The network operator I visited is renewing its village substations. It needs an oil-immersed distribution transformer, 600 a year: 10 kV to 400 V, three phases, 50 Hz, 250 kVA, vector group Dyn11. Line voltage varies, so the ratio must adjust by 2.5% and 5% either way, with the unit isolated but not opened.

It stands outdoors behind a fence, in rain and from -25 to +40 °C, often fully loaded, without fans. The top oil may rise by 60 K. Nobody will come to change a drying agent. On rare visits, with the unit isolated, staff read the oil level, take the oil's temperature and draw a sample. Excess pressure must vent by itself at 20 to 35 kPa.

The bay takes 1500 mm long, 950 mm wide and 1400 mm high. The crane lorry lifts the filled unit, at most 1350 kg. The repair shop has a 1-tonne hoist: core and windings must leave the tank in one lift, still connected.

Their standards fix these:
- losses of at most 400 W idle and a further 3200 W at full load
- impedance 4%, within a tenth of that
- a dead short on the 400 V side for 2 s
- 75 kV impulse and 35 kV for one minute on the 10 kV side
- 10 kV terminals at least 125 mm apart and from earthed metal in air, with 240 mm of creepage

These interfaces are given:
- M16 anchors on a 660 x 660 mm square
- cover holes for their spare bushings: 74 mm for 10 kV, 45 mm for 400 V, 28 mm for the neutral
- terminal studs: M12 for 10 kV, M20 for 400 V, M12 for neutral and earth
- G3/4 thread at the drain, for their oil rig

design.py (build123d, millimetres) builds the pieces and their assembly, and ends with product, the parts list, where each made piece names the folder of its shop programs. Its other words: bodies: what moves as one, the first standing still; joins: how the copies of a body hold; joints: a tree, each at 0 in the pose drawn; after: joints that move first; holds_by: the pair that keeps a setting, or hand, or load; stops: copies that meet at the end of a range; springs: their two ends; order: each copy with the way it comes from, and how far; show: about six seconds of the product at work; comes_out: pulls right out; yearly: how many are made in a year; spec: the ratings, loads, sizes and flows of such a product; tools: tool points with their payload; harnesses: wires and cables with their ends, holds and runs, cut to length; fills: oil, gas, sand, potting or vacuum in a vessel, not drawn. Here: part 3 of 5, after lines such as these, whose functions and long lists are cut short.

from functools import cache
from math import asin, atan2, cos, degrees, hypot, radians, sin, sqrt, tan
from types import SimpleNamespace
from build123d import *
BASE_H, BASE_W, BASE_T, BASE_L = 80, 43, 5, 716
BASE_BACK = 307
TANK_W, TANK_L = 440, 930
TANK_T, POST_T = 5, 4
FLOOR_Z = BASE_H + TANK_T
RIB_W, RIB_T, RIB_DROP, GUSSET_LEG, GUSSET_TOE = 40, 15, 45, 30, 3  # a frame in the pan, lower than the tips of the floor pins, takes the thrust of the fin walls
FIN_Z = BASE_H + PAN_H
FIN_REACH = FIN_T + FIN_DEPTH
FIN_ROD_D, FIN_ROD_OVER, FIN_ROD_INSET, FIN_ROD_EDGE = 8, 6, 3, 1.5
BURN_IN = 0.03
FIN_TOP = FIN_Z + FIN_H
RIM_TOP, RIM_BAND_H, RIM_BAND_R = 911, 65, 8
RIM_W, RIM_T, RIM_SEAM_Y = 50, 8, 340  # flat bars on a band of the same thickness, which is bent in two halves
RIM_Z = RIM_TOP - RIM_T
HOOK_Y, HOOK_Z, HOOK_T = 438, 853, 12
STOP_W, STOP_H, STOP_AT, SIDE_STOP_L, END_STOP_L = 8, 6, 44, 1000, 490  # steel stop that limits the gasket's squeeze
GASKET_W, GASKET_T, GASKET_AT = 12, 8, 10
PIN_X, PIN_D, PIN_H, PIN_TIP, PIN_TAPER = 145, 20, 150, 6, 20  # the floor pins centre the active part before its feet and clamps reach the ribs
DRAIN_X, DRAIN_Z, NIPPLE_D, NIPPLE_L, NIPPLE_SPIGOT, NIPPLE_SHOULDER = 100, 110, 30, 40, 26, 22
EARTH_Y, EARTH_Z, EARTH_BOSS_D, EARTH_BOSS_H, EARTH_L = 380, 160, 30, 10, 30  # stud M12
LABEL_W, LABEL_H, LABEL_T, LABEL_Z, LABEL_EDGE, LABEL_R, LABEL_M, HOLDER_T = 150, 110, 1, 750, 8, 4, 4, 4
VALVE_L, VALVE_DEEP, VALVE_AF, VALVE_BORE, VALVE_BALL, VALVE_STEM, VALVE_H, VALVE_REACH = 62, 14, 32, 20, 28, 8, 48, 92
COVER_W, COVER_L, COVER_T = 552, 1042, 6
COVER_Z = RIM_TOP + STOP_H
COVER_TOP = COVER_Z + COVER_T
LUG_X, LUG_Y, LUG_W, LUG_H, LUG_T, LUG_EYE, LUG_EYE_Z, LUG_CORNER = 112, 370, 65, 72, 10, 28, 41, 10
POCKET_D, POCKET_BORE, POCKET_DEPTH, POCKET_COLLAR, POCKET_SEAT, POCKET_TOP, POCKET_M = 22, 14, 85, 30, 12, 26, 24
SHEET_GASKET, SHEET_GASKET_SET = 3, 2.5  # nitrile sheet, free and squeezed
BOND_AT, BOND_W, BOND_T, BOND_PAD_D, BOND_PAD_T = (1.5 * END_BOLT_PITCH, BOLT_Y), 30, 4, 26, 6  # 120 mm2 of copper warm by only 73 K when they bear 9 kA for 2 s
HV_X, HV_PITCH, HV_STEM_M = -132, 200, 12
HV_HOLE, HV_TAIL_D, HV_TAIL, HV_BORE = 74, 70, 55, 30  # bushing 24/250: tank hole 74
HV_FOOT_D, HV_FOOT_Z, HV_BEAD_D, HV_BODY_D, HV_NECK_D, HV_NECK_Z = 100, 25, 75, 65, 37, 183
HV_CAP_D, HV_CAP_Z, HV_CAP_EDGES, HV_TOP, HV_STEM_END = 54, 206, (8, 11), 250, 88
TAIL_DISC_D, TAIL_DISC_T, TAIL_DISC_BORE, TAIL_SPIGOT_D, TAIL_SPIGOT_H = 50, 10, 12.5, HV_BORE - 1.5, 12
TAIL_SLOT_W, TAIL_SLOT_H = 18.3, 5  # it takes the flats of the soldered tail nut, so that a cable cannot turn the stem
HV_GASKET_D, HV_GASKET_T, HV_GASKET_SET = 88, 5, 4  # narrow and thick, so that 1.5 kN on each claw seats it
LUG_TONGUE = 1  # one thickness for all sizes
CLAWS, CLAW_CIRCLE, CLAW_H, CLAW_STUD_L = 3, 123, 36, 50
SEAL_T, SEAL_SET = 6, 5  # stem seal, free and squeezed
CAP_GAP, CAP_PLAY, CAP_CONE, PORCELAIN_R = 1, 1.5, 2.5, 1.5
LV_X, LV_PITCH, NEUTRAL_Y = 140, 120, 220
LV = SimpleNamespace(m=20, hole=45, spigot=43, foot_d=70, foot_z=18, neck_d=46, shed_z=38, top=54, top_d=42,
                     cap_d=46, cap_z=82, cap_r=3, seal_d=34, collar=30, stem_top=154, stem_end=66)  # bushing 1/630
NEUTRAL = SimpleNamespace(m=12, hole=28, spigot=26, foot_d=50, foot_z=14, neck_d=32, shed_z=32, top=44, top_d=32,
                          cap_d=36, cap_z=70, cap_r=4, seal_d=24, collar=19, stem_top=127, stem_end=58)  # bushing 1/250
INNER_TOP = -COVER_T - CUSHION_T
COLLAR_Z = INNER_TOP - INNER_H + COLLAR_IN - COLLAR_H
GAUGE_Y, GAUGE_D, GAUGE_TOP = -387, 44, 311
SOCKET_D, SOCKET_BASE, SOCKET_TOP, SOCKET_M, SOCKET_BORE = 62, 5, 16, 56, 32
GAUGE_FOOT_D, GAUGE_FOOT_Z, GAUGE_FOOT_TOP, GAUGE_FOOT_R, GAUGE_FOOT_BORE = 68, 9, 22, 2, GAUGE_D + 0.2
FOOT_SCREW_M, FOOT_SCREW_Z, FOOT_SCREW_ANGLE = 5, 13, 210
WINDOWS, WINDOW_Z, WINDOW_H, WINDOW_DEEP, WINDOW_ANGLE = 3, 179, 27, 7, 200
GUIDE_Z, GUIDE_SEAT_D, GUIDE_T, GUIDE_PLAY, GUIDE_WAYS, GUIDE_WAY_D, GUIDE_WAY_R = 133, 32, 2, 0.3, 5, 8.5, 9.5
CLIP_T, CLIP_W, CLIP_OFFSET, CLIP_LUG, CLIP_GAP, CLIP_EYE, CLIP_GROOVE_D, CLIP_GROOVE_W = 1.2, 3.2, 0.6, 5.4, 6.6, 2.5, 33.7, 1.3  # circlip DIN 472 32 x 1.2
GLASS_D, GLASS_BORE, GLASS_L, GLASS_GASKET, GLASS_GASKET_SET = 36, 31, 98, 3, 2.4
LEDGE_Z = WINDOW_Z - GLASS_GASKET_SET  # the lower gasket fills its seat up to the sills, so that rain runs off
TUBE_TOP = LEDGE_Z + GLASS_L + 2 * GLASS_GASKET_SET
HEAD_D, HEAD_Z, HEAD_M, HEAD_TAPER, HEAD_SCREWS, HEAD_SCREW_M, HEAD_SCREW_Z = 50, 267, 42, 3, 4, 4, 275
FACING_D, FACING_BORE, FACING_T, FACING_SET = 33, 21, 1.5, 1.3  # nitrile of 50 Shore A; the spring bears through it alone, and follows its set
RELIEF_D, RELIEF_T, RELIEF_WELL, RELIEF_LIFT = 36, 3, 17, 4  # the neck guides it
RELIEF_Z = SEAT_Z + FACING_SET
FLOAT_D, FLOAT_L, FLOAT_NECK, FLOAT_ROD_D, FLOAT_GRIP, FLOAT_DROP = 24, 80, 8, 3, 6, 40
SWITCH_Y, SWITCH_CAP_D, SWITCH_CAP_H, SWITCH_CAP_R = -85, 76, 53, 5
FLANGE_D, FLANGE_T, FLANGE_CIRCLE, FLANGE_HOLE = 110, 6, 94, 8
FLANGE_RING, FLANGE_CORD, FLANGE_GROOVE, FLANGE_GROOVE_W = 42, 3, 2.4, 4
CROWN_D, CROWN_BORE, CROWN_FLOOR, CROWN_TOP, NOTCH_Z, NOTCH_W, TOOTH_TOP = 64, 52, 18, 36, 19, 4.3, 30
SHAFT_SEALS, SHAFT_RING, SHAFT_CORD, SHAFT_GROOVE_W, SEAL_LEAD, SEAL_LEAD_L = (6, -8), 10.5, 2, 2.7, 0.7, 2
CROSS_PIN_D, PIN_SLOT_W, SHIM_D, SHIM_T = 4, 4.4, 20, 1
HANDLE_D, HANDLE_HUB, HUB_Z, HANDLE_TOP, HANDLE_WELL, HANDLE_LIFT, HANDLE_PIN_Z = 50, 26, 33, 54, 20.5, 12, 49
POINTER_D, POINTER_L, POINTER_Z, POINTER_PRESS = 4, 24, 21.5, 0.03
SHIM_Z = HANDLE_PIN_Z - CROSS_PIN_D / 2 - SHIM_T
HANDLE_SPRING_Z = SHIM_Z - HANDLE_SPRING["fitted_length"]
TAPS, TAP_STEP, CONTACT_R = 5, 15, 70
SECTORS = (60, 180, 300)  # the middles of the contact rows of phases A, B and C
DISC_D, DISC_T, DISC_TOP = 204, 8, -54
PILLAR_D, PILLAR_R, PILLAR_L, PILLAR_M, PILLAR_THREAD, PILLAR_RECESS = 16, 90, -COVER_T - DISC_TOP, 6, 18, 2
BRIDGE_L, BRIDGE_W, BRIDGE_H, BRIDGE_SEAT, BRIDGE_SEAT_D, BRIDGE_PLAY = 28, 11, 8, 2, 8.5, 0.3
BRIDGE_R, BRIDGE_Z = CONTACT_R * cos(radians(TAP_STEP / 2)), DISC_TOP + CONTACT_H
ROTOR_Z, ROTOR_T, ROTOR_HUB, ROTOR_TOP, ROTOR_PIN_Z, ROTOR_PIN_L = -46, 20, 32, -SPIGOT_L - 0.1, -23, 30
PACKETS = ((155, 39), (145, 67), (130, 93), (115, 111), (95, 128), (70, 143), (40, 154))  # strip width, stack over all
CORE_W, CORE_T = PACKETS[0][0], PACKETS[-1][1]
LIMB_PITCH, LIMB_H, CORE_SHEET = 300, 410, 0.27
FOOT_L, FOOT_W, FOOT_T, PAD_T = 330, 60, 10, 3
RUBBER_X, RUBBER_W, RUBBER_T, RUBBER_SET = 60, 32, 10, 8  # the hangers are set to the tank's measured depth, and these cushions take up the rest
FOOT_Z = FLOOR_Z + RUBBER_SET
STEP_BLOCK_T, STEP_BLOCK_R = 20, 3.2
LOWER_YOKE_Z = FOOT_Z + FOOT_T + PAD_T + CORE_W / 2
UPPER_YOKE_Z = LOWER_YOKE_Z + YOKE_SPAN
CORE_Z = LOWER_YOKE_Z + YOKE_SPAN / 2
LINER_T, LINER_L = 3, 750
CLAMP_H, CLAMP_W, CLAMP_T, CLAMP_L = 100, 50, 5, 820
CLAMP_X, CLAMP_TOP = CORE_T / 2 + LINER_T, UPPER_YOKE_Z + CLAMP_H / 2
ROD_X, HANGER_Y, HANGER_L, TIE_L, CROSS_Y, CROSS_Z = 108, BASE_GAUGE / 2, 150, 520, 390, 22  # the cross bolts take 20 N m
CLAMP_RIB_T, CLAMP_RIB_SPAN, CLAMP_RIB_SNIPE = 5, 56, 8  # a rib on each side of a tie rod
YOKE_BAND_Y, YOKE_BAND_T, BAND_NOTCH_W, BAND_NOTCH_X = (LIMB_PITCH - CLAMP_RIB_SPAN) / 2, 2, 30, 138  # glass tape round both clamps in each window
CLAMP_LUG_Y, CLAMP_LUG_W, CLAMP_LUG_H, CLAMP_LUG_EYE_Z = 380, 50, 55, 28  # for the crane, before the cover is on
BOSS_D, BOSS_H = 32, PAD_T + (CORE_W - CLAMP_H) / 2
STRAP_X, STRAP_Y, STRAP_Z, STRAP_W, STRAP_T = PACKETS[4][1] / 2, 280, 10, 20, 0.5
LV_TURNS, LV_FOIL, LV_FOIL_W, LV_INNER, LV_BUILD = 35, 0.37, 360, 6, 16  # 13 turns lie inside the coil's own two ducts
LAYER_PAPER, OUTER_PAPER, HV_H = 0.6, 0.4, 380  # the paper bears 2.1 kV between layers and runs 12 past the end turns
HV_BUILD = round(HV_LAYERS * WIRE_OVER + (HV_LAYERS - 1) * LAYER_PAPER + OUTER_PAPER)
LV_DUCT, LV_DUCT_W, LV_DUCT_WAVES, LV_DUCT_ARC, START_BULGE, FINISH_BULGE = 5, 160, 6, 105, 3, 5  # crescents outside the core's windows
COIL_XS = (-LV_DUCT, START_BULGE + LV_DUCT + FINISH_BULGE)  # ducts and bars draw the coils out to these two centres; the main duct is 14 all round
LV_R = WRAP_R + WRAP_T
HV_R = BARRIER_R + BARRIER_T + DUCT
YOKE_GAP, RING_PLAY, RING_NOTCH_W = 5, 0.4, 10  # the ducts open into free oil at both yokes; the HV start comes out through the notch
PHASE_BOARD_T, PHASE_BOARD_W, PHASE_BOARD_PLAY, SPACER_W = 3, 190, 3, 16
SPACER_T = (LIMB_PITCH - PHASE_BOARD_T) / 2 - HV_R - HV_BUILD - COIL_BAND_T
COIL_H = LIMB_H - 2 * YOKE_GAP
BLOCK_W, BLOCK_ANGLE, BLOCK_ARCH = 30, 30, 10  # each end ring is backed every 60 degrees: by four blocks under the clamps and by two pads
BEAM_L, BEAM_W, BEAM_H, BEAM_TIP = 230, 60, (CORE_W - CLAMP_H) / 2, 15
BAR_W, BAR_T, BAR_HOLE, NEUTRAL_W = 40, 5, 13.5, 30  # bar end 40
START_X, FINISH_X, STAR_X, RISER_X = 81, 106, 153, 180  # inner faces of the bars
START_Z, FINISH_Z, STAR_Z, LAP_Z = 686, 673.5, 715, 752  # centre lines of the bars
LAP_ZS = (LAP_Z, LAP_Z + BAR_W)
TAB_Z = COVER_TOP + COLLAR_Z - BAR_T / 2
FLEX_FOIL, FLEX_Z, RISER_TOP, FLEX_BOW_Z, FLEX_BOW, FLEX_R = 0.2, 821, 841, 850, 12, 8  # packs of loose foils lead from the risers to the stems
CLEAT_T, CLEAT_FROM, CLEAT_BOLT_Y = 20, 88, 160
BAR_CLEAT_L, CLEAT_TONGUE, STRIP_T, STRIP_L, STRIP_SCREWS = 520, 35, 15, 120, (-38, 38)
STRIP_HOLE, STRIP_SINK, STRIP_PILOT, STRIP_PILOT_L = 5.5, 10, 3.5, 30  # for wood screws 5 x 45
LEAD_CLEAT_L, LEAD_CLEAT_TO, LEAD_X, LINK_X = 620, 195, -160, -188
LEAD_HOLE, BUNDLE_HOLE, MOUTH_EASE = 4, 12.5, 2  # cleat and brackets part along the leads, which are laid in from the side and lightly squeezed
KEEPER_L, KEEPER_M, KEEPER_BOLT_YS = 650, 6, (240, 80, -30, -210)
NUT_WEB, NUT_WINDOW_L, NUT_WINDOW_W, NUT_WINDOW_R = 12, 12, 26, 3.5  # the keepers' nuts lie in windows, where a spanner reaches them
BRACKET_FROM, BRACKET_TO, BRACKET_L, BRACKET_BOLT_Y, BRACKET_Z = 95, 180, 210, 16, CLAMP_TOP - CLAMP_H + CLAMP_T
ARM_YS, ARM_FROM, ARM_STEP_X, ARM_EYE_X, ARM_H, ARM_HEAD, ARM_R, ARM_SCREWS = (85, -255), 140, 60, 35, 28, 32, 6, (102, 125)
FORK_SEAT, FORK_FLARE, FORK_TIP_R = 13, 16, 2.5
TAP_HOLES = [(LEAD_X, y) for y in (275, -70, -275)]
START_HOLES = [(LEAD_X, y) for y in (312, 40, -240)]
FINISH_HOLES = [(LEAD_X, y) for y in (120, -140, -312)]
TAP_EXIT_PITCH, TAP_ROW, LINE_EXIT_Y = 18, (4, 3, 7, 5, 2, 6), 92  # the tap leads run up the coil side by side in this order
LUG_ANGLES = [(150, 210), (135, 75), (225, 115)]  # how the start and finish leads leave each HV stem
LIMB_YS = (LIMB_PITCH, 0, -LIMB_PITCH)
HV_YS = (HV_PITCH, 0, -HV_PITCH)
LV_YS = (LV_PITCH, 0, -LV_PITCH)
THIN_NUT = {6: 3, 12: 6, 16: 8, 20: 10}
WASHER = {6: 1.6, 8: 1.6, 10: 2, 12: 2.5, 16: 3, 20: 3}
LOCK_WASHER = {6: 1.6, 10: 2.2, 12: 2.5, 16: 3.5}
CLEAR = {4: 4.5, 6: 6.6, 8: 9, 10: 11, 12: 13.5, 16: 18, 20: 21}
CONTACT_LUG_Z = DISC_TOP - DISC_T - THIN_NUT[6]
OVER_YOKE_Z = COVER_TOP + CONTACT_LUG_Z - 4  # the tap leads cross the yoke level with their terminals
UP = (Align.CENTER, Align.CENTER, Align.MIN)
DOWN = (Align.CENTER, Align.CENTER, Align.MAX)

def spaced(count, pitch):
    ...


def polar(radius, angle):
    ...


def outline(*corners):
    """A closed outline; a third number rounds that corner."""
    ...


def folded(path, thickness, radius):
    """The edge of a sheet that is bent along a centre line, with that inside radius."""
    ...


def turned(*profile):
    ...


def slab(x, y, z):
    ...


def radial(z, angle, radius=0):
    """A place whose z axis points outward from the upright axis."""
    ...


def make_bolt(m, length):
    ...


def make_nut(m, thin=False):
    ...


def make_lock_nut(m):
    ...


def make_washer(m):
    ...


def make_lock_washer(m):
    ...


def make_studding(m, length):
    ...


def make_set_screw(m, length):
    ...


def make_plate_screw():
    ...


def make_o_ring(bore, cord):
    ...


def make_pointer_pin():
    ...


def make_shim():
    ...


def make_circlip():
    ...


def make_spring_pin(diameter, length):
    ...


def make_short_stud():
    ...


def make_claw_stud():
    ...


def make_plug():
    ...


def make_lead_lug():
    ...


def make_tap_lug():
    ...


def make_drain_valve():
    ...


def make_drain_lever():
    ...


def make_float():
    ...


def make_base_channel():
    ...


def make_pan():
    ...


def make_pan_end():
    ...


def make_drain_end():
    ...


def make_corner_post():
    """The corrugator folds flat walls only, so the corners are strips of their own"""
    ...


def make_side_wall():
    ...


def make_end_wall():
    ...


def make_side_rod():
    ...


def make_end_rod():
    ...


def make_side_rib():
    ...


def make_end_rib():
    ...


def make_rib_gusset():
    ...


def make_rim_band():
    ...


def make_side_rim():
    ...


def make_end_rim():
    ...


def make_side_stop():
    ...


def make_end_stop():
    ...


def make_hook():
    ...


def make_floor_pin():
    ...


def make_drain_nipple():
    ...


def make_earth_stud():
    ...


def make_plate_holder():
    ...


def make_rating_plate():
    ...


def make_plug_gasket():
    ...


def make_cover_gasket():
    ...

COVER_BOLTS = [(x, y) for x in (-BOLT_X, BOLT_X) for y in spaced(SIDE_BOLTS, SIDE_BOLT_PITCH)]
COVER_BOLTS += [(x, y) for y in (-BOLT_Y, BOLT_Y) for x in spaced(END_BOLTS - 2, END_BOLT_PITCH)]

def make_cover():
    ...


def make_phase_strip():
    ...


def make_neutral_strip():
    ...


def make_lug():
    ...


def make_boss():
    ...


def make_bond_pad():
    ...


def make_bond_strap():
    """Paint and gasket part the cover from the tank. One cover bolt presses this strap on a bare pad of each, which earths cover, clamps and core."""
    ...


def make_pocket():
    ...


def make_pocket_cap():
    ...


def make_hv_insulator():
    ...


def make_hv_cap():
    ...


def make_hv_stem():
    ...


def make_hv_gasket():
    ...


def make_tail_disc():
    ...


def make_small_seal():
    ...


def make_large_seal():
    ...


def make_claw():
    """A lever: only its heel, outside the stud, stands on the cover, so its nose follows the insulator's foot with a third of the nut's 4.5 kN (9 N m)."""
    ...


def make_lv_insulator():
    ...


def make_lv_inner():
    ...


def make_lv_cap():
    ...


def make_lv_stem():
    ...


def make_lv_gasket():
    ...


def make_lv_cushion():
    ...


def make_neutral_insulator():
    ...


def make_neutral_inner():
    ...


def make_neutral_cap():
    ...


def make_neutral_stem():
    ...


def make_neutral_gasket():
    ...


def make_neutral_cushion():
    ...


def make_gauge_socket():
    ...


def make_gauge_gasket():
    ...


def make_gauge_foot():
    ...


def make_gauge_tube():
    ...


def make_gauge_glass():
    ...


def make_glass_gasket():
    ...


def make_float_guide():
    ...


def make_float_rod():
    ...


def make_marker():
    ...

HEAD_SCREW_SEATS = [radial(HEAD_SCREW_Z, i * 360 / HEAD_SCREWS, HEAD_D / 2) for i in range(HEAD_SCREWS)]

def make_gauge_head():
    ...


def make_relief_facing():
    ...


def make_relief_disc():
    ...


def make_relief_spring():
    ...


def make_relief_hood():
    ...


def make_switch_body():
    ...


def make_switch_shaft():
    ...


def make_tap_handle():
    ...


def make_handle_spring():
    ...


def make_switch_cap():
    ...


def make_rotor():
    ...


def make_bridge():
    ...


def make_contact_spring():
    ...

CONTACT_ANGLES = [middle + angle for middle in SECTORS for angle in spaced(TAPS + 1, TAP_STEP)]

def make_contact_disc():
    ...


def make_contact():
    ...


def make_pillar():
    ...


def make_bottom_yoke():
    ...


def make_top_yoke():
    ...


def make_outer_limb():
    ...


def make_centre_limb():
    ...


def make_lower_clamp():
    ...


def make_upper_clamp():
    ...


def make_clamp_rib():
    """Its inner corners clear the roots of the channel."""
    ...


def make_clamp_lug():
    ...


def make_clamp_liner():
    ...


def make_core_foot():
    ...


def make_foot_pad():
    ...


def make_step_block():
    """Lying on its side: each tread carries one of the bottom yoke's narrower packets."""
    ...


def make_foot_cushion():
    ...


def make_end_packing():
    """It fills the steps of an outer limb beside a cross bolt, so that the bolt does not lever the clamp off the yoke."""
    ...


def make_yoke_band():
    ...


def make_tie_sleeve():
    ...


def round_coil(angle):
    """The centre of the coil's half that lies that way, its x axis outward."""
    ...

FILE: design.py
@cache
def make_phase_barrier():
    """Its notches straddle the widest packets of the yokes; it stands on the lower one and stays clear of the upper."""
    deep, high = (CORE_W - PACKETS[1][0]) / 2, LIMB_H - PHASE_BOARD_PLAY
    with BuildPart() as board:
        Box(PHASE_BOARD_W, PHASE_BOARD_T, high + 2 * deep)
        with Locations(*[(0, 0, z) for z in spaced(2, high + deep)]):
            Box(PACKETS[0][1] + PHASE_BOARD_PLAY, PHASE_BOARD_T, deep, mode=Mode.SUBTRACT)
    return board.part


@cache
def make_barrier_spacer():
    return slab(SPACER_W, HV_H, SPACER_T)


# ---- LV bars and cleats; x counts from the core's middle and z from the floor
def bent_bar(path, width=BAR_W):
    with BuildPart() as bar:
        extrude(Plane.XZ * folded(path, BAR_T, BAR_T), width / 2, both=True)
    return bar.part


def coil_bar_path(inner, level, outer, top):
    """Up through the coil, out over its end rings and up again, between those two faces."""
    inner, outer = inner + BAR_T / 2, outer - BAR_T / 2
    return [(inner, CORE_Z - LV_FOIL_W / 2), (inner, level), (outer, level), (outer, top + BAR_W / 2)]


def flexible_path(face, width):
    """Up from its lap on a riser, out in a bow, and in under the collar of a stem."""
    x = face + BAR_T / 2
    return [(x, FLEX_Z), (x, FLEX_BOW_Z), (x + FLEX_BOW, FLEX_BOW_Z + FLEX_BOW), (x + FLEX_BOW, TAB_Z), (LV_X - width / 2, TAB_Z)]


START_PATH = coil_bar_path(START_X, START_Z, STAR_X, STAR_Z)
FINISH_PATH = coil_bar_path(FINISH_X, FINISH_Z, RISER_X, LAP_ZS[1])
PHASE_FLEX_PATH = flexible_path(RISER_X - BAR_T, BAR_W)
NEUTRAL_FLEX_PATH = flexible_path(STAR_X + 2 * BAR_T, NEUTRAL_W)


@cache
def make_start_bar():
    return bent_bar(START_PATH)


@cache
def make_finish_bar():
    with BuildPart() as bar:
        add(bent_bar(FINISH_PATH))
        with Locations(*[radial(z, 0, RISER_X) for z in LAP_ZS]):
            Hole(BAR_HOLE / 2)
    return bar.part


def make_star_bar():
    return slab(BAR_T, 2 * LIMB_PITCH + BAR_W, BAR_W)


def riser(reach):
    """From the flexible under its bushing, that far along y, to a coil's finish bar."""
    foot, upright = LAP_Z - BAR_W / 2, (Align.CENTER, Align.MIN)
    with BuildPart() as bar:
        with BuildSketch(Plane.YZ.offset(RISER_X)):
            for y, width, height in ((0, BAR_W, RISER_TOP - foot), (reach / 2, abs(reach) + BAR_W, BAR_W), (reach, BAR_W, 2 * BAR_W)):
                with Locations((y, foot)):
                    Rectangle(width, height, align=upright)
            with Locations(*[(reach, z) for z in LAP_ZS]):
                Circle(BAR_HOLE / 2, mode=Mode.SUBTRACT)
        extrude(amount=BAR_T)
    return bar.part


def make_riser_a():
    return riser(LIMB_PITCH - LV_PITCH)


def make_riser_b():
    return riser(0)


def make_riser_c():
    return riser(LV_PITCH - LIMB_PITCH)


def make_neutral_riser():
    return slab(BAR_T, NEUTRAL_W, RISER_TOP - STAR_Z + BAR_W / 2)


def foil_pack(path, width):
    """25 soft foils, pressure-welded solid at both ends and loose between; drawn as the room that they fill"""
    with BuildPart() as pack:
        extrude(Plane.XZ * folded(path, BAR_T, FLEX_R), width / 2, both=True)
    return pack.part


def flexible(path, width, m):
    with BuildPart() as link:
        add(foil_pack(path, width))
        with Locations((LV_X, 0, TAB_Z)):
            Hole(CLEAR[m] / 2)
    return link.part


@cache
def make_phase_flexible():
    return flexible(PHASE_FLEX_PATH, BAR_W, LV.m)


def make_neutral_flexible():
    return flexible(NEUTRAL_FLEX_PATH, NEUTRAL_W, NEUTRAL.m)


def band_notches():
    with BuildSketch() as notches:
        with GridLocations(0, 2 * YOKE_BAND_Y, 1, 2):
            RectangleRounded(2 * BAND_NOTCH_X, BAND_NOTCH_W, ARM_R)
    return notches.sketch


STRIP_PILOTS = [Pos(0, y + dy) * radial(CLEAT_T / 2, 0, RISER_X) for y in (-LV_PITCH, LV_PITCH) for dy in STRIP_SCREWS]


def make_bar_cleat():
    pilot = turned((0, 0), (0, -STRIP_PILOT_L), (STRIP_PILOT / 2, 0.3 * STRIP_PILOT - STRIP_PILOT_L), (STRIP_PILOT / 2, 0))
    end, tongue = BAR_CLEAT_L / 2, -BAR_CLEAT_L / 2 - CLEAT_TONGUE  # the tongue keeps the near arm's screws away from the end grain
    plan = outline((CLEAT_FROM, tongue), (ARM_FROM, tongue), (ARM_FROM, -end, ARM_R), (RISER_X, -end), (RISER_X, end), (CLEAT_FROM, end))
    with BuildPart() as cleat:
        with BuildSketch():
            add(plan)
            add(band_notches(), mode=Mode.SUBTRACT)
            with Locations((STAR_X + 1.5 * BAR_T, NEUTRAL_Y)):
                SlotOverall(NEUTRAL_W + 6, BAR_T + 2, rotation=90, mode=Mode.SUBTRACT)
            with Locations((RISER_X, 0)):  # room for the middle lap
                RectangleRounded(BAR_W + 4, BAR_W + 16, 6, mode=Mode.SUBTRACT)
            with Locations(*[(x, y) for y in ARM_YS for x in ARM_SCREWS]):
                Circle(STRIP_PILOT / 2, mode=Mode.SUBTRACT)
            with Locations((ROD_X, -CLEAT_BOLT_Y), (ROD_X, CLEAT_BOLT_Y)):
                Circle(CLEAR[8] / 2, mode=Mode.SUBTRACT)
        extrude(amount=CLEAT_T)
        with Locations(*STRIP_PILOTS):
            add(pilot, mode=Mode.SUBTRACT)
    return cleat.part


def make_cleat_strip():
    with BuildPart() as strip:
        Box(CLEAT_T, STRIP_L, STRIP_T, align=UP)
        with Locations(*[(0, y, STRIP_T) for y in STRIP_SCREWS]):
            CounterSinkHole(STRIP_HOLE / 2, STRIP_SINK / 2, counter_sink_angle=90)
    return strip.part


CLEAT_SEATS = {BUNDLE_HOLE: TAP_HOLES, LEAD_HOLE: START_HOLES + FINISH_HOLES}
BRACKET_SEATS = {BUNDLE_HOLE: [(LEAD_X, 0)], LEAD_HOLE: [(LEAD_X, -LINE_EXIT_Y), (LEAD_X, LINE_EXIT_Y)]}
BRACKET_KEEPER_YS = spaced(2, LINE_EXIT_Y)


def lead_seat(diameter):
    """The way of a lead through a board, eased at both mouths so that no edge cuts its paper."""
    r, mouth = diameter / 2, diameter / 2 + MOUTH_EASE
    return turned((0, 0), (mouth, 0), (r, MOUTH_EASE), (r, CLEAT_T - MOUTH_EASE), (mouth, CLEAT_T), (0, CLEAT_T))


def keeper_bolts(ys, reach):
    """Places on the axes of a keeper's bolts, that far out on the HV side."""
    return [Pos(0, y) * radial(CLEAT_T / 2, 180, reach) for y in ys]


def jaw(blank, seats, bolt_ys):
    """One half of a split holder."""
    with BuildPart() as half:
        add(blank)
        for diameter, centres in seats.items():
            with Locations(*centres):
                add(lead_seat(diameter), mode=Mode.SUBTRACT)
        with Locations(*keeper_bolts(bolt_ys, LEAD_CLEAT_TO)):
            Cylinder(CLEAR[KEEPER_M] / 2, LEAD_CLEAT_TO + LEAD_X + NUT_WEB, align=DOWN, mode=Mode.SUBTRACT)
    return half.part


def nut_windows(ys):
    with BuildSketch() as windows:
        with Locations(*[(LEAD_X + NUT_WEB + NUT_WINDOW_L / 2, y) for y in ys]):
            RectangleRounded(NUT_WINDOW_L, NUT_WINDOW_W, NUT_WINDOW_R)
    return windows.sketch


def lead_cleat_blank():
    """Its ends are cut back round the hanger nuts."""
    flange, end, tip = -CLAMP_X - CLAMP_W, LEAD_CLEAT_L / 2, KEEPER_L / 2
    half = [(-CLEAT_FROM, end), (flange, end, ARM_R), (flange + end - tip, tip), (LEAD_X, tip)]
    with BuildPart() as cleat:
        with BuildSketch():
            add(outline(*half, *[(x, -y, *radius) for x, y, *radius in reversed(half)]))
            add(band_notches(), mode=Mode.SUBTRACT)
            add(nut_windows(KEEPER_BOLT_YS), mode=Mode.SUBTRACT)
            with Locations((-ROD_X, -CLEAT_BOLT_Y), (-ROD_X, CLEAT_BOLT_Y)):
                Circle(CLEAR[8] / 2, mode=Mode.SUBTRACT)
        extrude(amount=CLEAT_T)
    return cleat.part


def bracket_blank():
    with BuildPart() as bracket:
        with BuildSketch():
            with Locations((-BRACKET_FROM, 0)):
                Rectangle(-LEAD_X - BRACKET_FROM, BRACKET_L, align=(Align.MAX, Align.CENTER))
            add(nut_windows(BRACKET_KEEPER_YS), mode=Mode.SUBTRACT)
            with Locations((-ROD_X, -BRACKET_BOLT_Y), (-ROD_X, BRACKET_BOLT_Y)):
                Circle(CLEAR[8] / 2, mode=Mode.SUBTRACT)
        extrude(amount=CLEAT_T)
    return bracket.part


def keeper_blank(reach, length):
    with BuildPart() as keeper:
        with Locations((LEAD_X, 0)):
            Box(reach + LEAD_X, length, CLEAT_T, align=(Align.MAX, Align.CENTER, Align.MIN))
    return keeper.part


def make_lead_cleat():
    return jaw(lead_cleat_blank(), CLEAT_SEATS, KEEPER_BOLT_YS)


def make_cleat_keeper():
    return jaw(keeper_blank(LEAD_CLEAT_TO, KEEPER_L), CLEAT_SEATS, KEEPER_BOLT_YS)


@cache
def make_lead_bracket():
    """It holds a coil's leads 30 off the earthed flange of the clamp."""
    return jaw(bracket_blank(), BRACKET_SEATS, BRACKET_KEEPER_YS)


@cache
def make_bracket_keeper():
    return jaw(keeper_blank(BRACKET_TO, BRACKET_L), BRACKET_SEATS, BRACKET_KEEPER_YS)


ARM_MOUTHS = [Location((x, ARM_H, CLEAT_T / 2), (-90, 0, 0)) for x in ARM_SCREWS]
ARM_EYE = OVER_YOKE_Z - CLAMP_TOP - CLEAT_T


def arm_blank():
    """Lying on its side: the foot is screwed to the bar cleat, far from the HV leads, the step clears the yoke, and a tap bundle is laid in the fork and taped."""
    step = (CORE_W - CLAMP_H) / 2 - CLEAT_T + LINER_T
    tip, neck, top = ARM_EYE_X - ARM_HEAD / 2, ARM_EYE_X + ARM_HEAD / 2, ARM_EYE + FORK_SEAT
    apex = ARM_EYE - FORK_SEAT / 2 / sin(radians(FORK_FLARE))
    mouth = (top - apex) * tan(radians(FORK_FLARE))
    fork = [(neck, top, FORK_TIP_R), (ARM_EYE_X + mouth, top, FORK_TIP_R), (ARM_EYE_X, apex, FORK_SEAT / 2), (ARM_EYE_X - mouth, top, FORK_TIP_R), (tip, top, FORK_TIP_R)]
    side = outline((ARM_STEP_X, 0), (ARM_FROM, 0), (ARM_FROM, ARM_H), (neck, ARM_H, ARM_R), *fork, (tip, step), (ARM_STEP_X, step, ARM_R))
    with BuildPart() as arm:
        extrude(side, CLEAT_T, dir=(0, 0, 1))
    return arm.part


@cache
def make_lead_arm():
    with BuildPart() as arm:
        add(arm_blank())
        with Locations((ARM_EYE_X, ARM_EYE)):
            add(lead_seat(FORK_SEAT), mode=Mode.SUBTRACT)
        with Locations(*ARM_MOUTHS):
            CounterSinkHole(STRIP_HOLE / 2, STRIP_SINK / 2, counter_sink_angle=90)
    return arm.part


# ---- Places
def at(places, *heights):
    """Each place, moved along its own axis to each height."""
    return [place * Pos(0, 0, z) for z in heights for place in places]


def under(places, *heights):
    """The same, turned over."""
    return [place * Rot(180, 0, 0) for place in at(places, *heights)]


def bedded(free, squeezed):
    """Where a gasket of its free thickness begins, in a gap that starts at 0."""
    return (squeezed - free) / 2


def put(piece, places):
    return [place * piece for place in places]


BOTH = [Rot(0, 0, 0), Rot(0, 0, 180)]
SIDES = [turn * Pos(TANK_W / 2, 0) * Rot(0, 0, -90) for turn in BOTH]  # on the tank's outer face, y outward
ENDS = [turn * Pos(0, TANK_L / 2) for turn in BOTH]
CORNERS = [Pos(sx * TANK_W / 2, sy * TANK_L / 2, FIN_Z) * Rot(0, 0, 90 * i) for i, (sx, sy) in enumerate(((1, 1), (-1, 1), (-1, -1), (1, -1)))]
FIN_RODS = [Pos(0, FIN_REACH + FIN_ROD_D / 2 - BURN_IN, z) for z in (FIN_Z + FIN_ROD_INSET, FIN_TOP - FIN_ROD_INSET)]
RIB = Pos(0, -TANK_T - RIB_W / 2, FIN_Z - RIB_DROP)
GUSSET = Pos(-TANK_T - RIB_W, -TANK_T - RIB_W, -RIB_DROP)
RIM = Pos(0, -RIM_T, RIM_Z)
STOP = Pos(0, STOP_AT - RIM_T, RIM_TOP)
DRAIN = Location((DRAIN_X, TANK_L / 2, DRAIN_Z), (-90, 0, 0))
VALVE_MOUTH = NIPPLE_L - VALVE_DEEP + 1 + VALVE_L
VALVE_AT = (DRAIN_X, TANK_L / 2 + VALVE_MOUTH - VALVE_L / 2, DRAIN_Z)
PLUG = DRAIN * Pos(0, 0, VALVE_MOUTH)
EARTH = [Pos(0, EARTH_Y) * radial(EARTH_Z, 0, TANK_W / 2)]
BOND = [Pos(*BOND_AT)]
LABEL = radial(LABEL_Z, 0, TANK_W / 2 + FIN_REACH)
LABEL_SCREWS = [LABEL * Pos(u, v) for u in spaced(2, LABEL_H - 2 * LABEL_EDGE) for v in spaced(2, LABEL_W - 2 * LABEL_EDGE)]
BOLT_SEATS = [Pos(*xy, COVER_TOP + (BOND_PAD_T + BOND_T if xy == BOND_AT else 0)) for xy in COVER_BOLTS]
NUT_SEATS = [Pos(*xy, RIM_Z - (BOND_PAD_T + BOND_T if xy == BOND_AT else 0)) for xy in COVER_BOLTS]
HV_SEATS = [Pos(HV_X, y, COVER_TOP) for y in HV_YS]
CLAW_SEATS = [seat * Rot(0, 0, i * 360 / CLAWS) * Pos(CLAW_CIRCLE / 2, 0) for seat in HV_SEATS for i in range(CLAWS)]
LV_SEATS = [Pos(LV_X, y, COVER_TOP) for y in LV_YS]
NEUTRAL_SEAT = [Pos(LV_X, NEUTRAL_Y, COVER_TOP)]
GAUGE = Pos(0, GAUGE_Y, COVER_TOP)
SWITCH = Pos(0, SWITCH_Y, COVER_TOP)
FLANGE_STUDS = [SWITCH * Pos(*polar(FLANGE_CIRCLE / 2, angle)) for angle in SECTORS]
PILLARS = [SWITCH * Pos(*polar(PILLAR_R, angle - SECTORS[0])) for angle in SECTORS]
CONTACTS = [SWITCH * Rot(0, 0, angle) * Pos(CONTACT_R, 0) for angle in CONTACT_ANGLES]
BRIDGES = [SWITCH * Rot(0, 0, angle) * Pos(BRIDGE_R, 0, BRIDGE_Z) for angle in SECTORS]
LIMBS = [Pos(0, y, CORE_Z) for y in LIMB_YS]
HANGERS = [turn * Pos(ROD_X, y) for turn in BOTH for y in spaced(2, 2 * HANGER_Y)]
TIES = [turn * Pos(ROD_X, y) for turn in BOTH for y in spaced(2, LIMB_PITCH)]
STEP_BLOCKS = [turn * Location((0, y + STEP_BLOCK_T / 2, LOWER_YOKE_Z - CORE_W / 2), (90, 0, 0)) for turn in BOTH for y in spaced(2, 2 * HANGER_Y - STEP_BLOCK_T)]
TIE_SEATS = under(TIES, LOWER_YOKE_Z + CLAMP_H / 2 - CLAMP_T) + at(TIES, UPPER_YOKE_Z - CLAMP_H / 2 + CLAMP_T)
CROSSES = [Pos(0, y) * radial(z + dz, 0) for z in (LOWER_YOKE_Z, UPPER_YOKE_Z) for y in (-CROSS_Y, CROSS_Y) for dz in (-CROSS_Z, CROSS_Z)]
CLAMP_RIBS = [turn * Pos(CLAMP_X + CLAMP_T, y + dy) for turn in BOTH for y in spaced(2, LIMB_PITCH) for dy in spaced(2, CLAMP_RIB_SPAN)]
PACKINGS = [turn * flip * Pos(0, LIMB_PITCH, z) for turn in BOTH for flip in (Rot(0, 0, 0), Rot(180, 0, 0)) for z in (-CROSS_Z, CROSS_Z)]
YOKE_BANDS = [Location((0, y, z), (90, 0, 0)) for z in (LOWER_YOKE_Z, UPPER_YOKE_Z) for y in (-YOKE_BAND_Y, YOKE_BAND_Y)]
SPACERS = [Location((sum(COIL_XS) / 2, side * (LIMB_PITCH - PHASE_BOARD_T) / 2, CORE_Z), (side * 90, 0, 0)) for side in (1, -1)]
SHELLS = [limb * round_coil(angle) for limb in LIMBS for angle in (0, 180)]
LV_SHELLS = [limb * place for limb in LIMBS for place in (Pos(START_BULGE, 0), Rot(0, 0, 180))]
BLOCKS, LONG_BLOCKS = ([limb * round_coil(side + angle) * Location((0, 0, end * COIL_H / 2), (end * 90, 0, 0))
                        for end in (-1, 1) for limb in LIMBS for angle in (-BLOCK_ANGLE, BLOCK_ANGLE)] for side in (180, 0))
COIL_ENDS = [Location((0, 0, -COIL_H / 2), (0, 180, 0)), Pos(0, 0, COIL_H / 2)]  # on the end rings, z toward the yoke
LV_PADS, OUTER_PADS, BAND_PADS = ([limb * end * Pos(0, y) for end in COIL_ENDS for limb in limbs for y in spaced(2, 2 * radius + build)]
                                  for limbs, radius, build in ((LIMBS, LV_R, LV_BUILD), (LIMBS[::2], HV_R, HV_BUILD), (LIMBS[1:2], HV_R, HV_BUILD)))
BEAMS = [turn * LIMBS[0] * end * Location((0, HV_R + HV_BUILD - BEAM_W / 2, YOKE_GAP), (90, 0, 0)) for end in COIL_ENDS for turn in BOTH]
LAPS = [Pos(0, y) * radial(z, 0, RISER_X) for z in LAP_ZS for y in LIMB_YS]

STRIPS = [Pos(0, y) * radial(CLAMP_TOP + CLEAT_T / 2, 0, RISER_X + BAR_T) for y in (-LV_PITCH, LV_PITCH)]
CLEAT_BOLTS = [turn * Pos(ROD_X, y, CLAMP_TOP) for turn in BOTH for y in (-CLEAT_BOLT_Y, CLEAT_BOLT_Y)]
BRACKET_BOLTS = [Pos(-ROD_X, y + dy, BRACKET_Z) for y in LIMB_YS for dy in (-BRACKET_BOLT_Y, BRACKET_BOLT_Y)]
CLEAT, BRACKETS = Pos(0, 0, CLAMP_TOP), [Pos(0, y, BRACKET_Z) for y in LIMB_YS]
LONG_KEEPER_BOLTS = [CLEAT * bolt for bolt in keeper_bolts(KEEPER_BOLT_YS, -LEAD_X)]  # where the holders part
SHORT_KEEPER_BOLTS = [bracket * bolt for bracket in BRACKETS for bolt in keeper_bolts(BRACKET_KEEPER_YS, -LEAD_X)]
ARMS = [Location((0, y + CLEAT_T / 2, CLAMP_TOP + CLEAT_T), (90, 0, 0)) for y in ARM_YS]
STRAP_BOLT = [Pos(ROD_X, STRAP_Y, CLAMP_TOP)]
GASKET_Z = bedded(SHEET_GASKET, SHEET_GASKET_SET)
SEAL_Z = bedded(SEAL_T, SEAL_SET)
TAIL_NUT_Z = -HV_TAIL - TAIL_DISC_T + TAIL_SLOT_H
TAIL_LUG_Z = TAIL_NUT_Z - THIN_NUT[12]
LEAD_LUGS = [seat * Location((0, 0, TAIL_LUG_Z - layer * LUG_TONGUE), (180, 0, -angles[layer])) for layer in (0, 1) for seat, angles in zip(HV_SEATS, LUG_ANGLES)]
FOOT_BOLT_Z = FOOT_Z + FOOT_T + BOSS_H + CLAMP_T
TAP_LUGS = under(CONTACTS, CONTACT_LUG_Z)

if __name__ == "__main__":
    assembly = Compound(children=[
        *put(make_base_channel(), [turn * Pos(0, BASE_BACK) for turn in BOTH]),  # Base channel
        Pos(0, 0, BASE_H) * make_pan(),  # Pan-1
        Pos(0, (TANK_T - TANK_L) / 2, BASE_H) * make_pan_end(),  # Pan end-1
        Pos(0, (TANK_L - TANK_T) / 2, BASE_H) * make_drain_end(),  # Drain end-1
        *put(make_corner_post(), CORNERS),  # Corner post
        *put(make_side_wall(), at(SIDES, FIN_Z)),  # Side fin wall
        *put(make_end_wall(), at(ENDS, FIN_Z)),  # End fin wall
        *put(make_side_rod(), [side * place for side in SIDES for place in FIN_RODS]),  # Side fin rod
        *put(make_end_rod(), [end * place for end in ENDS for place in FIN_RODS]),  # End fin rod
        *put(make_side_rib(), [side * RIB for side in SIDES]),  # Side rib
        *put(make_end_rib(), [end * RIB for end in ENDS]),  # End rib
        *put(make_rib_gusset(), [corner * GUSSET for corner in CORNERS]),  # Rib gusset
        *put(make_rim_band(), at(BOTH, RIM_Z - RIM_BAND_H / 2)),  # Rim band
        *put(make_side_rim(), [side * RIM for side in SIDES]),  # Side rim
        *put(make_end_rim(), [end * RIM for end in ENDS]),  # End rim
        *put(make_side_stop(), [side * STOP for side in SIDES]),  # Side stop
        *put(make_end_stop(), [end * STOP for end in ENDS]),  # End stop
        *put(make_hook(), [turn * Pos(TANK_W / 2, y, HOOK_Z) for turn in BOTH for y in (-HOOK_Y, HOOK_Y)]),  # Lifting hook
        *put(make_floor_pin(), [Pos(x, y, FLOOR_Z) for y in (-HANGER_Y, HANGER_Y) for x in (-PIN_X, PIN_X)]),  # Floor pin
        DRAIN * make_drain_nipple(),  # Drain nipple-1
        Location(VALVE_AT, (0, 0, 90)) * make_drain_valve(),  # Drain valve-1
        Location(VALVE_AT) * make_drain_lever(),  # Drain lever-1
        PLUG * Pos(0, 0, GASKET_Z) * make_plug_gasket(),  # Plug gasket-1
        PLUG * Pos(0, 0, SHEET_GASKET_SET) * make_plug(),  # Screw plug-1
        *put(make_earth_stud(), EARTH),  # Earth stud
        *put(make_washer(12), at(EARTH, EARTH_BOSS_H)),  # Earth washer
        *put(make_lock_washer(12), at(EARTH, EARTH_BOSS_H + WASHER[12])),  # Earth lock washer
        *put(make_nut(12), at(EARTH, EARTH_BOSS_H + WASHER[12] + LOCK_WASHER[12])),  # Earth nut
        LABEL * make_plate_holder(),  # Plate holder-1
        LABEL * Pos(0, 0, HOLDER_T) * make_rating_plate(),  # Rating plate-1
        *put(make_plate_screw(), at(LABEL_SCREWS, HOLDER_T + LABEL_T)),  # Plate screw

        Pos(0, 0, RIM_TOP + bedded(GASKET_T, STOP_H)) * make_cover_gasket(),  # Cover gasket-1
        Pos(0, 0, COVER_TOP) * make_cover(),  # Cover-1
        *put(make_phase_strip(), at(LV_SEATS[1:], -COVER_T)),  # Phase slit strip
        LV_SEATS[0] * Pos(0, 0, -COVER_T) * make_neutral_strip(),  # Neutral slit strip-1
        *put(make_bond_pad(), under(BOND, RIM_Z) + at(BOND, COVER_TOP)),  # Bond pad
        *put(make_bond_strap(), BOND),  # Bond strap
        *put(make_washer(10), BOLT_SEATS),  # Cover washer
        *put(make_bolt(10, 40), [Pos(*xy, COVER_TOP + WASHER[10]) for xy in COVER_BOLTS if xy != BOND_AT]),  # Cover bolt
        *put(make_bolt(10, 60), at(BOND, COVER_TOP + BOND_PAD_T + BOND_T + WASHER[10])),  # Bond bolt
        *put(make_lock_washer(10), under(NUT_SEATS, 0)),  # Cover lock washer
        *put(make_nut(10), under(NUT_SEATS, -LOCK_WASHER[10])),  # Cover nut
        *put(make_lug(), [Pos(x, y, COVER_TOP) for x in (-LUG_X, LUG_X) for y in (-LUG_Y, LUG_Y)]),  # Cover lug
        *put(make_boss(), under(HANGERS, COVER_Z) + at(HANGERS, FOOT_Z + FOOT_T)),  # Boss
        Pos(0, -GAUGE_Y, COVER_TOP) * make_pocket(),  # Thermometer pocket-1
        Pos(0, -GAUGE_Y, COVER_TOP + POCKET_SEAT) * make_pocket_cap(),  # Pocket cap-1

        *put(make_hv_gasket(), at(HV_SEATS, bedded(HV_GASKET_T, HV_GASKET_SET))),  # HV gasket
        *put(make_hv_insulator(), HV_SEATS),  # HV insulator
        *put(make_claw_stud(), at(CLAW_SEATS, -BURN_IN)),  # Claw stud
        *put(make_claw(), CLAW_SEATS),  # Claw
        *put(make_washer(10), at(CLAW_SEATS, CLAW_H)),  # Claw washer
        *put(make_lock_washer(10), at(CLAW_SEATS, CLAW_H + WASHER[10])),  # Claw lock washer
        *put(make_nut(10), at(CLAW_SEATS, CLAW_H + WASHER[10] + LOCK_WASHER[10])),  # Claw nut
        *put(make_hv_stem(), at(HV_SEATS, -HV_STEM_END)),  # HV stem
        *put(make_tail_disc(), at(HV_SEATS, -HV_TAIL)),  # Tail disc
        *put(make_nut(12, thin=True), under(HV_SEATS, TAIL_NUT_Z)),  # Tail nut
        *put(make_lead_lug(), LEAD_LUGS),  # Lead lug
        *put(make_washer(12), under(HV_SEATS, TAIL_LUG_Z - 2 * LUG_TONGUE)),  # Tail washer
        *put(make_lock_nut(12), under(HV_SEATS, TAIL_LUG_Z - 2 * LUG_TONGUE - WASHER[12])),  # Tail lock nut
        *put(make_small_seal(), at(HV_SEATS, HV_NECK_Z + SEAL_Z) + at(NEUTRAL_SEAT, NEUTRAL.top + SEAL_Z)),  # Small stem seal
        *put(make_hv_cap(), at(HV_SEATS, HV_NECK_Z + CAP_GAP)),  # HV cap
        *put(make_washer(12), at(at(HV_SEATS, HV_CAP_Z), 0, WASHER[12] + 2 * THIN_NUT[12], 2 * WASHER[12] + 2 * THIN_NUT[12])),  # HV washer
        *put(make_nut(12, thin=True), at(at(HV_SEATS, HV_CAP_Z + WASHER[12]), 0, THIN_NUT[12])),  # HV seal nut
        *put(make_nut(12), at(HV_SEATS, HV_CAP_Z + 3 * WASHER[12] + 2 * THIN_NUT[12])),  # HV nut

        *put(make_lv_gasket(), at(LV_SEATS, GASKET_Z)),  # LV gasket
        *put(make_lv_insulator(), LV_SEATS),  # LV insulator
        *put(make_lv_cushion(), at(LV_SEATS, INNER_TOP)),  # LV cushion
        *put(make_lv_inner(), at(LV_SEATS, INNER_TOP)),  # LV inner insulator
        *put(make_lv_stem(), LV_SEATS),  # LV stem
        *put(make_large_seal(), at(LV_SEATS, LV.top + SEAL_Z)),  # Large stem seal
        *put(make_lv_cap(), at(LV_SEATS, LV.top + CAP_GAP)),  # LV cap
        *put(make_washer(20), at(at(LV_SEATS, LV.cap_z), 0, WASHER[20] + 2 * THIN_NUT[20], 2 * WASHER[20] + 2 * THIN_NUT[20])),  # LV washer
        *put(make_nut(20, thin=True), at(at(LV_SEATS, LV.cap_z + WASHER[20]), 0, THIN_NUT[20], 2 * WASHER[20] + 2 * THIN_NUT[20])),  # LV nut
        *put(make_washer(20), under(LV_SEATS, COLLAR_Z - BAR_T)),  # LV washer
        *put(make_nut(20, thin=True), under(at(LV_SEATS, COLLAR_Z - BAR_T - WASHER[20]), 0, -THIN_NUT[20])),  # LV nut
        *put(make_neutral_gasket(), at(NEUTRAL_SEAT, GASKET_Z)),  # Neutral gasket
        *put(make_neutral_insulator(), NEUTRAL_SEAT),  # Neutral insulator
        *put(make_neutral_cushion(), at(NEUTRAL_SEAT, INNER_TOP)),  # Neutral cushion
        *put(make_neutral_inner(), at(NEUTRAL_SEAT, INNER_TOP)),  # Neutral inner insulator
        *put(make_neutral_stem(), NEUTRAL_SEAT),  # Neutral stem
        *put(make_neutral_cap(), at(NEUTRAL_SEAT, NEUTRAL.top + CAP_GAP)),  # Neutral cap
        *put(make_washer(12), at(at(NEUTRAL_SEAT, NEUTRAL.cap_z), 0, WASHER[12] + 2 * THIN_NUT[12], 2 * WASHER[12] + 2 * THIN_NUT[12])),  # Neutral washer
        *put(make_nut(12, thin=True), at(at(NEUTRAL_SEAT, NEUTRAL.cap_z + WASHER[12]), 0, THIN_NUT[12], 2 * WASHER[12] + 2 * THIN_NUT[12])),  # Neutral nut
        *put(make_washer(12), under(NEUTRAL_SEAT, COLLAR_Z - BAR_T)),  # Neutral washer
        *put(make_nut(12, thin=True), under(at(NEUTRAL_SEAT, COLLAR_Z - BAR_T - WASHER[12]), 0, -THIN_NUT[12])),  # Neutral nut

        GAUGE * make_gauge_socket(),  # Gauge socket-1
        GAUGE * Pos(0, 0, SOCKET_TOP + GASKET_Z) * make_gauge_gasket(),  # Gauge gasket-1
        GAUGE * Rot(0, 0, FOOT_SCREW_ANGLE) * make_gauge_foot(),  # Gauge foot-1
        GAUGE * radial(FOOT_SCREW_Z, FOOT_SCREW_ANGLE, GAUGE_FOOT_D / 2) * make_set_screw(FOOT_SCREW_M, 6),  # Foot set screw-1
        GAUGE * Rot(0, 0, WINDOW_ANGLE) * make_gauge_tube(),  # Gauge tube-1
        GAUGE * Pos(0, 0, GUIDE_Z) * make_float_guide(),  # Float guide-1
        GAUGE * Pos(0, 0, GUIDE_Z - CLIP_T) * make_circlip(),  # Guide circlip-1
        GAUGE * Pos(0, 0, GUIDE_Z) * make_float(),  # Float-1
        GAUGE * Pos(0, 0, GUIDE_Z - FLOAT_GRIP) * make_float_rod(),  # Float rod-1
        GAUGE * Pos(0, 0, GUIDE_Z + GUIDE_T + FLOAT_DROP) * make_marker(),  # Marker-1
        *put(make_glass_gasket(), at(at([GAUGE], bedded(GLASS_GASKET, GLASS_GASKET_SET)), LEDGE_Z, TUBE_TOP - GLASS_GASKET_SET)),  # Glass gasket
        GAUGE * Pos(0, 0, LEDGE_Z + GLASS_GASKET_SET) * make_gauge_glass(),  # Gauge glass-1
        GAUGE * make_gauge_head(),  # Gauge head-1
        *put(make_set_screw(HEAD_SCREW_M, 4), [GAUGE * seat for seat in HEAD_SCREW_SEATS]),  # Head set screw
        GAUGE * Pos(0, 0, RELIEF_Z - FACING_T) * make_relief_facing(),  # Relief facing-1
        GAUGE * Pos(0, 0, RELIEF_Z) * make_relief_disc(),  # Relief disc-1
        GAUGE * Pos(0, 0, RELIEF_Z + RELIEF_T) * make_relief_spring(),  # Relief spring-1
        GAUGE * make_relief_hood(),  # Relief hood-1

        *put(make_short_stud(), at(FLANGE_STUDS + under(PILLARS, -COVER_T), -BURN_IN)),  # Switch stud
        SWITCH * Pos(0, 0, FLANGE_GROOVE / 2) * make_o_ring(FLANGE_RING, FLANGE_CORD),  # Flange O-ring-1
        SWITCH * make_switch_body(),  # Switch body-1
        *put(make_washer(6), at(FLANGE_STUDS, FLANGE_T)),  # Flange washer
        *put(make_lock_washer(6), at(FLANGE_STUDS, FLANGE_T + WASHER[6])),  # Flange lock washer
        *put(make_nut(6), at(FLANGE_STUDS, FLANGE_T + WASHER[6] + LOCK_WASHER[6])),  # Flange nut
        SWITCH * make_switch_shaft(),  # Switch shaft-1
        *put(make_o_ring(SHAFT_RING, SHAFT_CORD), at([SWITCH], *SHAFT_SEALS)),  # Shaft O-ring
        SWITCH * make_tap_handle(),  # Tap handle-1
        SWITCH * Pos(0, 0, HANDLE_SPRING_Z) * make_handle_spring(),  # Handle spring-1
        SWITCH * Pos(0, 0, SHIM_Z) * make_shim(),  # Spring shim-1
        SWITCH * radial(POINTER_Z, 0, CROWN_D / 2 - POINTER_L) * make_pointer_pin(),  # Pointer pin-1
        SWITCH * radial(HANDLE_PIN_Z, 90, HANDLE_HUB / 2) * make_spring_pin(CROSS_PIN_D, HANDLE_HUB),  # Handle pin-1
        SWITCH * Pos(0, 0, FLANGE_T) * make_switch_cap(),  # Switch cap-1
        SWITCH * make_rotor(),  # Switch rotor-1
        SWITCH * radial(ROTOR_PIN_Z, 90, ROTOR_PIN_L / 2) * make_spring_pin(CROSS_PIN_D, ROTOR_PIN_L),  # Rotor pin-1
        *put(make_bridge(), BRIDGES),  # Contact bridge
        *put(make_contact_spring(), at(BRIDGES, BRIDGE_H - BRIDGE_SEAT)),  # Contact spring
        *put(make_pillar(), at(PILLARS, DISC_TOP)),  # Pillar
        SWITCH * Pos(0, 0, DISC_TOP) * make_contact_disc(),  # Contact disc-1
        *put(make_washer(6), under(PILLARS, DISC_TOP - DISC_T)),  # Pillar washer
        *put(make_lock_washer(6), under(PILLARS, DISC_TOP - DISC_T - WASHER[6])),  # Pillar lock washer
        *put(make_bolt(6, 25), under(PILLARS, DISC_TOP - DISC_T - WASHER[6] - LOCK_WASHER[6])),  # Pillar screw
        *put(make_contact(), at(CONTACTS, DISC_TOP)),  # Fixed contact
        *put(make_tap_lug(), TAP_LUGS),  # Tap lug
        *put(make_washer(6), under(CONTACTS, CONTACT_LUG_Z - LUG_TONGUE)),  # Contact washer
        *put(make_lock_washer(6), under(CONTACTS, CONTACT_LUG_Z - LUG_TONGUE - WASHER[6])),  # Contact lock washer
        *put(make_nut(6, thin=True), under(CONTACTS, DISC_TOP - DISC_T, CONTACT_LUG_Z - LUG_TONGUE - WASHER[6] - LOCK_WASHER[6])),  # Contact nut

        *put(make_foot_cushion(), [Pos(x, y, FLOOR_Z + bedded(RUBBER_T, RUBBER_SET)) for y in (-HANGER_Y, HANGER_Y) for x in (-RUBBER_X, RUBBER_X)]),  # Foot cushion
        *put(make_core_foot(), [Pos(0, y, FOOT_Z) for y in (-HANGER_Y, HANGER_Y)]),  # Core foot
        *put(make_foot_pad(), [Pos(0, y, FOOT_Z + FOOT_T) for y in (-HANGER_Y, HANGER_Y)]),  # Foot pad
        *put(make_step_block(), STEP_BLOCKS),  # Step block
        Pos(0, 0, LOWER_YOKE_Z) * make_bottom_yoke(),  # Bottom yoke-1
        Pos(0, 0, UPPER_YOKE_Z) * make_top_yoke(),  # Top yoke-1
        *put(make_outer_limb(), [turn * LIMBS[0] for turn in BOTH]),  # Outer limb
        LIMBS[1] * make_centre_limb(),  # Centre limb-1
        *put(make_clamp_liner(), at([turn * Pos(CLAMP_X - LINER_T / 2, 0, -CLAMP_H / 2) for turn in BOTH], LOWER_YOKE_Z, UPPER_YOKE_Z)),  # Clamp liner
        *put(make_lower_clamp(), [turn * Pos(CLAMP_X, 0, LOWER_YOKE_Z) for turn in BOTH]),  # Lower clamp
        *put(make_upper_clamp(), [turn * Pos(CLAMP_X, 0, UPPER_YOKE_Z) for turn in BOTH]),  # Upper clamp
        *put(make_clamp_rib(), at(CLAMP_RIBS, LOWER_YOKE_Z, UPPER_YOKE_Z)),  # Clamp rib
        *put(make_end_packing(), [Pos(0, 0, z) * place for z in (LOWER_YOKE_Z, UPPER_YOKE_Z) for place in PACKINGS]),  # End packing
        *put(make_yoke_band(), YOKE_BANDS),  # Yoke band
        *put(make_clamp_lug(), [turn * Pos(CLAMP_X + CLAMP_T + LUG_T / 2, y, CLAMP_TOP) for turn in BOTH for y in (-CLAMP_LUG_Y, CLAMP_LUG_Y)]),  # Clamp lug
        *put(make_bolt(12, 190), under(CROSSES, -CLAMP_X - CLAMP_T)),  # Cross bolt
        *put(make_studding(12, TIE_L), at(TIES, CORE_Z + TIE_L / 2)),  # Tie rod
        *put(make_tie_sleeve(), at(TIES, LOWER_YOKE_Z + CLAMP_H / 2)),  # Tie sleeve
        *put(make_washer(12), at(CROSSES, CLAMP_X + CLAMP_T) + TIE_SEATS),  # Clamp washer
        *put(make_lock_nut(12), at(at(CROSSES, CLAMP_X + CLAMP_T) + TIE_SEATS, WASHER[12])),  # Clamp nut
        *put(make_lock_washer(16), at(HANGERS, FOOT_BOLT_Z)),  # Foot lock washer
        *put(make_bolt(16, 35), at(HANGERS, FOOT_BOLT_Z + LOCK_WASHER[16])),  # Foot bolt
        *put(make_studding(16, HANGER_L), at(HANGERS, COVER_Z - 4)),  # Hanger
        *put(make_washer(16), at(HANGERS, CLAMP_TOP) + under(HANGERS, CLAMP_TOP - CLAMP_T)),  # Hanger washer
